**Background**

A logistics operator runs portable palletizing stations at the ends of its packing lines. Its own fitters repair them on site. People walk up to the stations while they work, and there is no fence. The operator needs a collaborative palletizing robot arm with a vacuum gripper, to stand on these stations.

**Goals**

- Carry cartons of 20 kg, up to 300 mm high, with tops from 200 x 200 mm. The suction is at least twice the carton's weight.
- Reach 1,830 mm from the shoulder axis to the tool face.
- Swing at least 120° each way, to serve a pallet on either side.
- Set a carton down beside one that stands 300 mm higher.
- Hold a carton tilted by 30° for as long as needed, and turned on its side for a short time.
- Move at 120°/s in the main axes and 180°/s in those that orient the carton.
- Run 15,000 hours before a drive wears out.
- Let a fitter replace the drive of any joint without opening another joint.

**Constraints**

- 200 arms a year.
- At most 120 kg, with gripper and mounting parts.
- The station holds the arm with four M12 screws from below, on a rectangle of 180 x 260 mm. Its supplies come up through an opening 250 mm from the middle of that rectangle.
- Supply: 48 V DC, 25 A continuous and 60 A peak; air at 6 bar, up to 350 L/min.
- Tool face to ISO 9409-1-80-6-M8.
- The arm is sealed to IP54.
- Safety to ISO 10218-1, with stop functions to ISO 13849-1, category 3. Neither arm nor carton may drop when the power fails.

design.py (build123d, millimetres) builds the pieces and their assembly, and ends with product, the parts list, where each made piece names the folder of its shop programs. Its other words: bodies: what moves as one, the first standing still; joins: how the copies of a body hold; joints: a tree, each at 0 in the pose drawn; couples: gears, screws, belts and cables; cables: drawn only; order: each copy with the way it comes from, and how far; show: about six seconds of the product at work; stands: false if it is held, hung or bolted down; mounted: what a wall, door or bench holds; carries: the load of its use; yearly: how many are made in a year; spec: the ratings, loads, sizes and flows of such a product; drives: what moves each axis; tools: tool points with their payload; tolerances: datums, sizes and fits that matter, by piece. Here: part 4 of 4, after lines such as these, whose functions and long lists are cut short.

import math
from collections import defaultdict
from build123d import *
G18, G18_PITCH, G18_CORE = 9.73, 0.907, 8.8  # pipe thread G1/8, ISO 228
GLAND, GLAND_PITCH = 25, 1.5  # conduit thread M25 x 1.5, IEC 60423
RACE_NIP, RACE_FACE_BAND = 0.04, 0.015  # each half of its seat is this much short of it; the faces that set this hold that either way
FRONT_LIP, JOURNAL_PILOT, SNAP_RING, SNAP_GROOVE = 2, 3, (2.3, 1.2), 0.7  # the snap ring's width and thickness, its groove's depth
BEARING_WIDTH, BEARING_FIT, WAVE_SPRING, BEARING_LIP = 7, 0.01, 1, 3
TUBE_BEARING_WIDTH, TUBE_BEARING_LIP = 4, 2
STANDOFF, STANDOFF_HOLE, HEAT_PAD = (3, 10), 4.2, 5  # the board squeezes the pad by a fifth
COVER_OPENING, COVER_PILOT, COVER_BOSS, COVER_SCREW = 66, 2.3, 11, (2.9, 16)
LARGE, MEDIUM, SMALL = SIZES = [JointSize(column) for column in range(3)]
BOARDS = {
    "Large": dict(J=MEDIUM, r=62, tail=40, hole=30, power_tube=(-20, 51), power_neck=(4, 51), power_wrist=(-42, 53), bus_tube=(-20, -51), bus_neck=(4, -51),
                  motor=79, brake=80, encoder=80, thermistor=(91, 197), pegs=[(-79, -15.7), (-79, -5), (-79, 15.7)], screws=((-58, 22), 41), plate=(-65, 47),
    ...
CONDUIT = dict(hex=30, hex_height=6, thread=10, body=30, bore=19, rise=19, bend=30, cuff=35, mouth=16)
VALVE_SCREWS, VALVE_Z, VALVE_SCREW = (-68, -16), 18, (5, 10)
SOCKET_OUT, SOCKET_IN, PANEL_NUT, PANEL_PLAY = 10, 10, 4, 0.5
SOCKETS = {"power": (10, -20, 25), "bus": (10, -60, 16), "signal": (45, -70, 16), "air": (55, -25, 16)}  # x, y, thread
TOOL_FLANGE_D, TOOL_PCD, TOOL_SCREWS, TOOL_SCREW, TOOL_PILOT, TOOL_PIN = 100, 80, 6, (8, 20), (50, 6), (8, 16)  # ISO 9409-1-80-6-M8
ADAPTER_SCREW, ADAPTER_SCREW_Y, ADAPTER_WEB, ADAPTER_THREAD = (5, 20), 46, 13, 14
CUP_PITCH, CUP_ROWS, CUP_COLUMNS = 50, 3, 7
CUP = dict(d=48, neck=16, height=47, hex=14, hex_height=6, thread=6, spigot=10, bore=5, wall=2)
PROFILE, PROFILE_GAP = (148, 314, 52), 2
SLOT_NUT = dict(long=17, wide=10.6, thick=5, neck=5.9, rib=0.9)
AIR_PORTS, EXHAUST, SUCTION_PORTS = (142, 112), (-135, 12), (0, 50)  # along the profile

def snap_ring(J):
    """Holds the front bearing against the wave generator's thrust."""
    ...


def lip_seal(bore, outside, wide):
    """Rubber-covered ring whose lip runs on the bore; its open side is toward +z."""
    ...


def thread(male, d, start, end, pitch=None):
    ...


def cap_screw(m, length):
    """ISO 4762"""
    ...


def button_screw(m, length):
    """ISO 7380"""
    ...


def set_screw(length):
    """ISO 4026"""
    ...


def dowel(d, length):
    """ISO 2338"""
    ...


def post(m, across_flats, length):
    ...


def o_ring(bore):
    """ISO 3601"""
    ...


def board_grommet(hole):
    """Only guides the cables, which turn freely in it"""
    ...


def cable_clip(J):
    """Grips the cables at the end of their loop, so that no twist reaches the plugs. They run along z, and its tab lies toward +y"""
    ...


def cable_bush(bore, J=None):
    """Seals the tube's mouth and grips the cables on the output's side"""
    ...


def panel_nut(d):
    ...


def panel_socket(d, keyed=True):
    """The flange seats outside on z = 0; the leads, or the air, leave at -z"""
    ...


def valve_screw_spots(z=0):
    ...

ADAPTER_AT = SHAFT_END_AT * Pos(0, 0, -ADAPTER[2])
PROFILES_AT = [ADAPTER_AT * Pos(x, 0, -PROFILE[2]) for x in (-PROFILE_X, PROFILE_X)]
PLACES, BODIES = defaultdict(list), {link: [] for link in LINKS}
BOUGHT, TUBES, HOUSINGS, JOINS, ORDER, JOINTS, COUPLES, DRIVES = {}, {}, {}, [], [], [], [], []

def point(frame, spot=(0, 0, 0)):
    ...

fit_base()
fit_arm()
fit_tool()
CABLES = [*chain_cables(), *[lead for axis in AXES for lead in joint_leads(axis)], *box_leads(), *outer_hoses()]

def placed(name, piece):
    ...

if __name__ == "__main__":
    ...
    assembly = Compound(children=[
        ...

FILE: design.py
        *placed("Air socket", panel_socket(SOCKETS["air"][2], keyed=False)),  # Air socket
        *placed("Board grommet 15", board_grommet(15)),  # Board grommet 15
        *placed("Board grommet 30", board_grommet(30)),  # Board grommet 30
        *placed("Bus socket", panel_socket(SOCKETS["bus"][2])),  # Bus socket
        *placed("Cable bush 12x11", cable_bush(12, SMALL)),  # Cable bush 12x11
        *placed("Cable bush 22x11", cable_bush(22, SMALL)),  # Cable bush 22x11
        *placed("Cable bush 22x14", cable_bush(22, MEDIUM)),  # Cable bush 22x14
        *placed("Cable bush 22x15", cable_bush(22, LARGE)),  # Cable bush 22x15
        *placed("Cable clip 11", cable_clip(SMALL)),  # Cable clip 11
        *placed("Cable clip 14", cable_clip(MEDIUM)),  # Cable clip 14
        *placed("Cable clip 15", cable_clip(LARGE)),  # Cable clip 15
        *placed("Panel nut M16", panel_nut(16)),  # Panel nut M16
        *placed("Panel nut M25", panel_nut(25)),  # Panel nut M25
        *placed("Power socket", panel_socket(SOCKETS["power"][2])),  # Power socket
        *placed("Signal socket", panel_socket(SOCKETS["signal"][2])),  # Signal socket
        *placed("Snap ring 47", snap_ring(SMALL)),  # Snap ring 47
        *placed("Snap ring 65", snap_ring(LARGE)),  # Snap ring 65
        *placed("Tube plug 12", cable_bush(12)),  # Tube plug 12
        *placed("Tube seal 16", lip_seal(*SMALL.tube_seal)),  # Tube seal 16
        *placed("Tube seal 28", lip_seal(*LARGE.tube_seal)),  # Tube seal 28
        *placed("O-ring 79x2", o_ring(79)),  # O-ring 79x2
        *placed("O-ring 82x2", o_ring(82)),  # O-ring 82x2
        *placed("O-ring 85x2", o_ring(85)),  # O-ring 85x2
        *placed("O-ring 90x2", o_ring(90)),  # O-ring 90x2
        *placed("O-ring 132x2", o_ring(132)),  # O-ring 132x2
        *placed("O-ring 137x2", o_ring(137)),  # O-ring 137x2
        *placed("O-ring 147x2", o_ring(147)),  # O-ring 147x2
        *placed("O-ring 167x2", o_ring(167)),  # O-ring 167x2
        *placed("O-ring 177x2", o_ring(177)),  # O-ring 177x2
        *placed("O-ring 189x2", o_ring(189)),  # O-ring 189x2
        *placed("Screw M3x6", cap_screw(3, 6)),  # Screw M3x6
        *placed("Screw M3x8", cap_screw(3, 8)),  # Screw M3x8
        *placed("Screw M3x12", cap_screw(3, 12)),  # Screw M3x12
        *placed("Screw M3x16", cap_screw(3, 16)),  # Screw M3x16
        *placed("Screw M3x25", cap_screw(3, 25)),  # Screw M3x25
        *placed("Screw M4x12", cap_screw(4, 12)),  # Screw M4x12
        *placed("Screw M4x20", cap_screw(4, 20)),  # Screw M4x20
        *placed("Screw M4x25", cap_screw(4, 25)),  # Screw M4x25
        *placed("Screw M4x35", cap_screw(4, 35)),  # Screw M4x35
        *placed("Screw M4x40", cap_screw(4, 40)),  # Screw M4x40
        *placed("Screw M5x10", cap_screw(5, 10)),  # Screw M5x10
        *placed("Screw M5x16", cap_screw(5, 16)),  # Screw M5x16
        *placed("Screw M5x20", cap_screw(5, 20)),  # Screw M5x20
        *placed("Screw M5x25", cap_screw(5, 25)),  # Screw M5x25
        *placed("Screw M6x20", cap_screw(6, 20)),  # Screw M6x20
        *placed("Screw M6x25", cap_screw(6, 25)),  # Screw M6x25
        *placed("Screw M6x30", cap_screw(6, 30)),  # Screw M6x30
        *placed("Screw M8x20", cap_screw(8, 20)),  # Screw M8x20
        *placed("Screw M8x30", cap_screw(8, 30)),  # Screw M8x30
        *placed("Screw M8x35", cap_screw(8, 35)),  # Screw M8x35
        *placed("Screw M8x40", cap_screw(8, 40)),  # Screw M8x40
        *placed("Screw M10x25", cap_screw(10, 25)),  # Screw M10x25
        *placed("Screw M10x40", cap_screw(10, 40)),  # Screw M10x40
        *placed("Screw M14x55", cap_screw(14, 55)),  # Screw M14x55
        *placed("Button screw M4x8", button_screw(4, 8)),  # Button screw M4x8
        *placed("Button screw M4x12", button_screw(4, 12)),  # Button screw M4x12
        *placed("Button screw M5x10", button_screw(5, 10)),  # Button screw M5x10
        *placed("Button screw M5x12", button_screw(5, 12)),  # Button screw M5x12
        *placed("Set screw M4x4", set_screw(4)),  # Set screw M4x4
        *placed("Set screw M4x5", set_screw(5)),  # Set screw M4x5
        *placed("Dowel 4x10", dowel(4, 10)),  # Dowel 4x10
        *placed("Dowel 6x16", dowel(6, 16)),  # Dowel 6x16
        *placed("Dowel 8x16", dowel(8, 16)),  # Dowel 8x16
        *placed("Dowel 8x20", dowel(8, 20)),  # Dowel 8x20
        *placed("Post M3x25", post(3, 5.5, 25)),  # Post M3x25
        *placed("Post M3x35", post(3, 5.5, 35)),  # Post M3x35
        *placed("Post M3x40", post(3, 5.5, 40)),  # Post M3x40
        *placed("Post M3x45", post(3, 5.5, 45)),  # Post M3x45
        *placed("Pillar M4x35", post(*SMALL.pillar, 35)),  # Pillar M4x35
        *placed("Pillar M5x45", post(*MEDIUM.pillar, 45)),  # Pillar M5x45
        *placed("Pillar M5x50", post(*LARGE.pillar, 50)),  # Pillar M5x50
    ])


# ================================================================ the product
def made(name, material, finish):
    return {name: {"folder": name.lower().replace(" ", "_"), "material": material, "finish": finish}}


def unit(name, bought, material, finish, grams, **more):
    return {name: {"bought": bought, "material": material, "finish": finish, "grams": grams, **more}}


def threads_at(spots, d, depth):
    return [thread(False, d, [round(v, 3) for v in (x, y, z)], [round(v, 3) for v in (x, y, z + depth)]) for x, y, z in spots]


def joint_pieces(J):
    n, (rated, peak) = J.name, J.gear_torque
    reducer = f"strain wave reducer, cup component set {J.gear_size}, high torque, {J.ratio} to 1, {rated} N m, peak {peak} N m"
    race = "crossed roller bearing {} x {} x {}, split outer ring, {} kN".format(*J.race, J.race_static)
    motor = (f"frameless torque motor {J.motor[0]} x {J.motor[1]}, bore {J.motor_bore}, 48 V, {J.motor_torque[0]} N m, peak {J.motor_torque[1]} N m, "
             f"{J.motor_kt} N m/A, with thermistor")
    bearing = f"thin section ball bearing {J.bearing_name}-2RS, {J.bearing[0]} x {J.bearing[1]} x {BEARING_WIDTH}"
    brake = f"spring-applied brake {J.brake_torque} N m, 24 V, bore {J.bearing[0]}, {J.brake[0]} x {J.brake[1]}"
    case, nut = made(f"{n} reducer case", "aluminium 6061-T6", "aluminium"), made(f"{n} bearing nut", "aluminium 7075-T6", "aluminium")
    for male, (entry,) in enumerate((case.values(), nut.values())):
        entry["threads"] = [thread(bool(male), J.nut[0], (0, 0, J.nut_start), (0, 0, J.race_start), J.nut[1])]
    return {
        **made(f"{n} housing", "aluminium A356", SILVER), **made(f"{n} cap", "ABS", "#2b2e33 plastic"), **made(f"{n} cap gasket", "foam", "black foam"),
        **made(f"{n} output flange", "aluminium 7075-T6", "aluminium"), **made(f"{n} reducer output", "aluminium 7075-T6", "aluminium"), **case, **nut,
        **made(f"{n} flexspline washer", "wear steel 450 HB", "steel"), **made(f"{n} gear cover", "aluminium 6061-T6", "aluminium"),
        **made(f"{n} motor housing", "aluminium 6061-T6", "aluminium"), **made(f"{n} rotor shaft", "alloy steel 42CrMo4", "steel"),
        **made(f"{n} cable tube", "aluminium 6061-T6", "aluminium"),
        **unit(f"{n} circular spline", reducer, "cast iron", "grey steel", J.gear_grams[0]),
        **unit(f"{n} flexspline", reducer, "alloy steel", "bright steel", J.gear_grams[1]),
        **unit(f"{n} wave generator", reducer, "bearing steel", "bright steel", J.gear_grams[2]),
        **unit(f"{n} output bearing outer ring", race, "bearing steel", "bright steel", J.race_grams[0]),
        **unit(f"{n} output bearing inner ring", race, "bearing steel", "bright steel", J.race_grams[1]),
        **unit(f"{n} stator", motor, "laminated silicon steel", "steel", J.motor_grams[0]),
        **unit(f"{n} windings", motor, "copper, potted", "copper", J.motor_grams[1]),
        **unit(f"{n} magnet rotor", motor, "steel ring with neodymium magnets", "nickel", J.motor_grams[2]),
        **unit(f"{n} bearing inner ring", bearing, "bearing steel", "bright steel", round(0.5 * J.bearing[0])),
        **unit(f"{n} bearing outer ring", bearing, "bearing steel", "bright steel", round(0.4 * J.bearing[1])),
        **unit(f"Snap ring {J.journal[1]}", f"flat snap ring for a {J.journal[1]} mm bore, {SNAP_RING[0]} x {SNAP_RING[1]}, clip", "spring steel", "blackened steel",
               round(J.journal[1] / 16, 1), flexible=True),
        **unit(f"{n} wave spring", f"wave spring washer for bearing {J.bearing_name}, 0.4 thick, {2 * J.bearing[1]} N", "spring steel", "blackened steel",
               round(J.bearing[1] / 50, 1), flexible=True),
        **unit(f"{n} brake", brake, "mild steel", "zinc steel", J.brake_grams[0]),
        **unit(f"{n} brake disc", brake, "steel hub, aluminium disc with linings", "grey steel", J.brake_grams[1]),
        **unit(f"{n} motor code ring", f"magnetic code ring {J.code_d} x {J.bearing[0]}, two flats", "steel", "blackened steel", round(J.code_d ** 2 / 55)),
        **unit(f"{n} output code ring", f"magnetic code ring {J.code_d} x {J.tube_seat}", "steel", "blackened steel", round(J.code_d ** 2 / 40)),
        **unit(f"{n} encoder reader", f"redundant absolute magnetic encoder reader for two {J.code_d} mm rings, two separate heads, 19 bit, 5 V and 3.3 V, 0.8 W",
               "FR4", "green plastic", J.code_d // 4),
        **{name: entry for label, (bore, outside, wide) in ((f"{n} nose seal", J.seal), (f"Tube seal {J.tube[0]}", J.tube_seal)) for name, entry in unit(
            label, f"rotary shaft seal {bore} x {outside} x {wide}, type A, nbr", "rubber NBR", "black rubber", round(outside * wide * (outside - bore) / 400, 1)).items()},
    }


def race_tolerances(J):
    """Both shoulders of the inner ring are held from the faces on which output flange and reducer output meet."""
    face_r, shoulder_r = J.race[0] / 2 - 2, (J.race[0] + J.seal[0]) / 4
    tolerances = {}
    for name, z, side in (("output flange", J.reach_out + J.race_middle, -1), ("reducer output", J.race_middle, 1)):
        face, shoulder = [face_r, 0, z], [shoulder_r, 0, round(z + side * J.race_seat, 2)]
        tolerances[f"{J.name} {name}"] = {"datums": [face], "features": [{"at": at, "place": RACE_FACE_BAND} for at in (face, shoulder)]}
    return tolerances


def board_pieces(size):
    J, (_, wide, long) = BOARDS[size]["J"], BOARDS[size]["pad"]
    bore, outside = J.tube_bearing
    bearing = f"thin section ball bearing {J.tube_bearing_name}, {bore} x {outside} x {TUBE_BEARING_WIDTH}"
    return {
        **made(f"{size} drive board", "FR4", "green plastic"), **made(f"{size} heat plate", "aluminium 6061-T6", "aluminium"),
        **unit(f"{size} heat pad", f"soft silicone thermal pad {wide} x {long} x {HEAT_PAD}, 5 W/m K, insulating", "silicone rubber", "grey rubber",
               round(wide * long * HEAT_PAD / 350, 1)),
        **unit(f"{size} tube bearing inner ring", bearing, "bearing steel", "bright steel", round(0.15 * bore, 1)),
        **unit(f"{size} tube bearing outer ring", bearing, "bearing steel", "bright steel", round(0.1 * outside, 1)),
    }


def socket(name, bought, finish):
    d = SOCKETS[name.split()[0].lower()][2]
    return unit(name, bought, "brass", finish, round(d * d / 16), threads=[thread(True, d, (0, 0, 0), (0, 0, -SOCKET_IN), GLAND_PITCH)])


SILVER, BLACK, ANODISED = "#c9ccd1 paint", "#26282b paint", "#1c1d20 anodised"
CONDUIT_THREAD = [thread(True, GLAND, (0, 0, 0), (0, 0, -CONDUIT["thread"]), GLAND_PITCH)]
BELLOWS = f"bellows suction cup {CUP['d']} mm, 2.5 folds, silicone, G1/8 male with check valve, 55 N"
PAYLOAD = 20  # on the cups; with the gripper the flange carries 30 kg
CUPS_AT = ADAPTER_AT * Pos(0, 0, -PROFILE[2] - CUP["hex_height"] - CUP["height"])

product = {
    "name": "Collaborative palletizing robot arm with vacuum gripper",
    "yearly": 200,
    "pieces": {
        **joint_pieces(LARGE), **joint_pieces(MEDIUM), **joint_pieces(SMALL), **BOUGHT,
        **board_pieces("Large"), **board_pieces("Small"),
        **made("Cover gasket", "foam", "black foam"), **made("Box gasket", "foam", "black foam"),
        **made("Service cover", "acetal (POM)", "#2b2e33 plastic"), **made("Foot", "aluminium A356", SILVER),
        **made("Base plate", "mild steel S235", BLACK), **made("Box tray", "mild steel S235", BLACK), **made("Box lid", "mild steel S235", BLACK),
        **made("Hose bracket", "structural steel S355", BLACK),
        **made("Upper tube", "aluminium 6063-T6", ANODISED), **made("Forearm tube", "aluminium 6063-T6", ANODISED),
        **made("Shoulder collar", "aluminium 6061-T6", ANODISED), **made("Elbow collar", "aluminium 6061-T6", ANODISED),
        **made("Wrist collar", "aluminium 6061-T6", ANODISED), **made("Forearm cone", "aluminium 6061-T6", ANODISED),
        **made("Shoulder cone", "aluminium 6061-T6", ANODISED),
        **made("Forearm flange", "aluminium 7075-T6", "aluminium"), **made("Tool flange", "aluminium 7075-T6", "aluminium"),
        **made("Shaft flange", "aluminium 6061-T6", "aluminium"), **made("Extension shaft", "aluminium 6061-T6", "aluminium"),
        **made("Adapter plate", "aluminium 6061-T6", "aluminium"), **made("Gripper profile", "aluminium 6063-T6", "aluminium"),
        **made("End cover", "aluminium 6061-T6", "#1f5fc8 anodised"), **made("End gasket", "rubber NBR", "black rubber"),
        "Cover screw": {"bought": f"TAPPING {COVER_SCREW[0]}x{COVER_SCREW[1]}"},
        "Standoff": {"bought": f"STANDOFF M{STANDOFF[0]}x{STANDOFF[1]}"},
        **unit("Slot nut", "T-slot nut for profile, slot 6, M5, steel", "mild steel", "zinc steel", 6.4,
               threads=[thread(False, ADAPTER_SCREW[0], (0, 0, SLOT_NUT["rib"]), (0, 0, -SLOT_NUT["thick"]))]),
        **unit("Grommet", "rubber grommet for a 35 mm hole, 35 x 28, 3 mm panel", "rubber", "black rubber", 5.6),
        **unit("Hose clip", "rubber-lined hose clip for 26 mm conduit, M5", "mild steel", "blackened steel", 14),
        **unit("Suction cup", BELLOWS, "silicone rubber", "#1478c8 rubber", 16),
        **unit("Cup fitting", BELLOWS, "aluminium", "aluminium", 5, threads=[thread(True, G18, (0, 0, 0), (0, 0, CUP["thread"]), G18_PITCH)]),
        **unit("Ejector", "plug-in multi-stage vacuum ejector 19 x 314, 6 bar, 150 L/min", "PA6-GF30", "black plastic", 70),
        **unit("Air fitting", "push-in pneumatic fitting G1/8, 8 mm tube, straight, 10 bar", "brass", "nickel", 16.7,
               threads=[thread(True, G18, (0, 0, 0), (0, 0, -6), G18_PITCH)]),
        **unit("Conduit elbow", "conduit elbow 90 degrees, M25 x 1.5, for 26 mm conduit", "PA6", "#26282b plastic", 45, threads=CONDUIT_THREAD),
        **unit("Conduit gland", "straight conduit gland M25 x 1.5, for 26 mm conduit", "PA6", "#26282b plastic", 20, threads=CONDUIT_THREAD),
        **unit("Valve block", "pneumatic solenoid valve block, 2/2 normally open and 2/2 normally closed, 8 mm push-in, 24 V DC 2 x 3 W, "
               "with filter and vacuum switch", "aluminium", "aluminium", 190,
               threads=threads_at(valve_screw_spots(), VALVE_SCREW[0], 11)),
        **socket("Power socket", "circular power connector M25, 2 poles, panel, 60 V, 60 A", "nickel"),
        **socket("Bus socket", "circular connector M16, 6 pins, panel, 60 V, 4 A", "nickel"),
        **socket("Signal socket", "circular connector M16, 5 pins, panel, 60 V, 4 A", "nickel"),
        **socket("Air socket", "push-in pneumatic bulkhead union M16, 8 mm tube, 10 bar", "nickel"),
        **{name: entry for d in (16, GLAND) for name, entry in unit(
            f"Panel nut M{d}", f"lock nut M{d} x 1.5, brass", "brass", "nickel", d // 2,
            threads=[thread(False, d, (0, 0, 0), (0, 0, PANEL_NUT), GLAND_PITCH)]).items()},
    },
    "tolerances": {**race_tolerances(LARGE), **race_tolerances(MEDIUM), **race_tolerances(SMALL)},
    "bodies": BODIES,
    "joins": JOINS,
    "joints": JOINTS,  # the bare arm's ranges; the controller also keeps the gripper off arm and hose, which a range can't say
    "couples": COUPLES,
    # With the carton and the tool plumb, J3 holds 323 N m at any reach, and J2 is within its rating to 1.38 m. At full stretch J2 needs 921 N m:
    # over the gear's rating of 688, which is for 10,000 hours at 2,000 rpm, but under the 1,008 N m that its motor gives all day and the 1,096 N m
    # that the gear bears as a mean load. No larger gear fits the nose. Going there full and back empty at a mean of 25 degrees a second, the mean
    # load before acceleration is 790 N m, and the wave generator lasts 20,000 hours. J1's bearing then has 940 N m of the 2,470 that it bears.
    # J5 is within its rating to 35 degrees of tilt with a carton 300 high, and holds that carton level with 144 N m, under its peak;
    # J3 then has 467 N m and J2 1,064. The controller limits the time in such poses by the thermistors, and each gear's mean load by its current.
    "drives": DRIVES,
    "tools": [{"on": "Gripper profile-1", "at": point(CUPS_AT), "payload_kg": PAYLOAD}],
    # Supply: 48 V DC, 25 A (60 A peak) from the station's cabinet at the power socket; two power cores chain the six drive boards.
    # The cabinet holds the mains, the braking resistor and a 32 A breaker, which guards the cores of 6 and 4 mm2; nothing on the arm is over 60 V.
    # The wrist's cores leave J4's board by an outlet with a 15 A fuse, and each board has a 2 A fuse for its brake and control.
    # In J1 to J5 the cores and the bus cable are gripped by the bush at the output, and next by a clip at the end of a loop under the cap. They lie
    # untwisted at the middle of the travel, and have 490 mm or more between the grips: at the travel's ends that is under 360 degrees a metre.
    # Each board makes 10 V for its gate drivers, 5 V for one encoder head, 3.3 V for its controller, and a second 3.3 V for its monitor and the other head.
    # Motors: the three-phase bridge of their own board, by two wires a phase; 40, 31 and 7 A at rated torque, 88, 68 and 18 A at peak. The plugs bear
    # 100 A a phase on the large board and 22 A on the small one. At full speed the back voltage is 43 V between the lines.
    # Each phase has a shunt that is read both ways, for torque and for sensing a collision.
    # Thermistors: one in each winding, by a lead and socket of its own, and one at each bridge, which lies on the heat plate.
    # Brakes: 24 V mean, 0.8 A at most, pulsed by the brake output of their own board, by the brake lead; they close without current.
    # Each coil has a switch at both ends, and the controller reads back the voltage between them.
    # Encoders: both code rings of a joint are read by two separate heads, which the encoder lead joins to the controller and to the monitor.
    # Monitor: a second processor on each board, with its own supply, clock and CAN transceiver, watches position, speed and the three currents,
    # and compares them with the controller's. Either can stop the joint alone: the monitor opens the second stop channel (ISO 13849-1, category 3).
    # Bus cable: CAN, the two stop channels and the release line from the bus socket. The cabinet's stop button opens both channels; each board's
    # gate drivers go off, and the upper switch of its brake opens.
    # Release: 24 V, 1.5 A from the cabinet's battery while a guarded button is held. It feeds control and brakes without the 48 V, and the joint
    # that is chosen creeps on its pulsed brake (ISO 10218-1, movement without drive power). A low-leakage diode on each board keeps the 48 V off this line.
    # Valves and vacuum switch: 24 V, 0.3 A from the cabinet at the signal socket. Air at 6 bar runs from the air socket through the valves and the hose.
    # The ejectors' valve is open without current, so a stop keeps the box on the cups. The blow-off valve is shut without current and has no
    # exhaust, so its tube holds the vacuum and brings it to the switch.
    # Each lead ends in a keyed plug, latched on all but the power cores, and one with 120 ohms ends the bus on J6's board. The plugs are not drawn
    "cables": CABLES,
    "order": ORDER,  # the cables are threaded and plugged before each cap goes on, which the order can't say
    "show": [
        {"move": {"J2": 14, "J3": 24, "J5": -38}, "seconds": 1},
        {"move": {"J2": -6, "J3": -4, "J5": 10}, "seconds": 1},
        {"move": {"J1": 95, "J2": 10, "J3": -12, "J5": 2, "J6": -90}, "seconds": 1.4},
        {"move": {"J2": 32, "J3": -6, "J5": -26}, "seconds": 1},
        {"move": {"J1": -85, "J2": -5, "J3": -10, "J4": 35, "J5": -15, "J6": 90}, "seconds": 2},
        {"move": {"J1": 0, "J2": 0, "J3": 0, "J4": 0, "J5": 0, "J6": 0}, "seconds": 1.2},
    ],
    "carries": [{"on": ["Gripper profile-1", "Gripper profile-2"], "newtons": round(9.81 * PAYLOAD)}],
    "stands": False,
    "mounted": ["Base plate-1"],
    # IP54 is that of the arm and its junction box
    "spec": {"grams": 98000, "volts": 48, "watts": 1200, "ip": 54, "mates": [["Tool flange-1", f"PCD {TOOL_PCD}"], ["Tool flange-1", f"M{TOOL_SCREW[0]}"]],
             "flows": [{"of": "air", "bar": bar, "in": point(PROFILES_AT[0], inlet), "out": point(PROFILES_AT[0], (0, EXHAUST[0], PROFILE[2] - 2)), "bore": 2}
                       for bar, inlet in ((6, (0, AIR_PORTS[0], PROFILE[2] + 2)), (0.8, (CUP_PITCH, 0, -CUP["hex_height"])))]},  # the drive air, and the suction
}
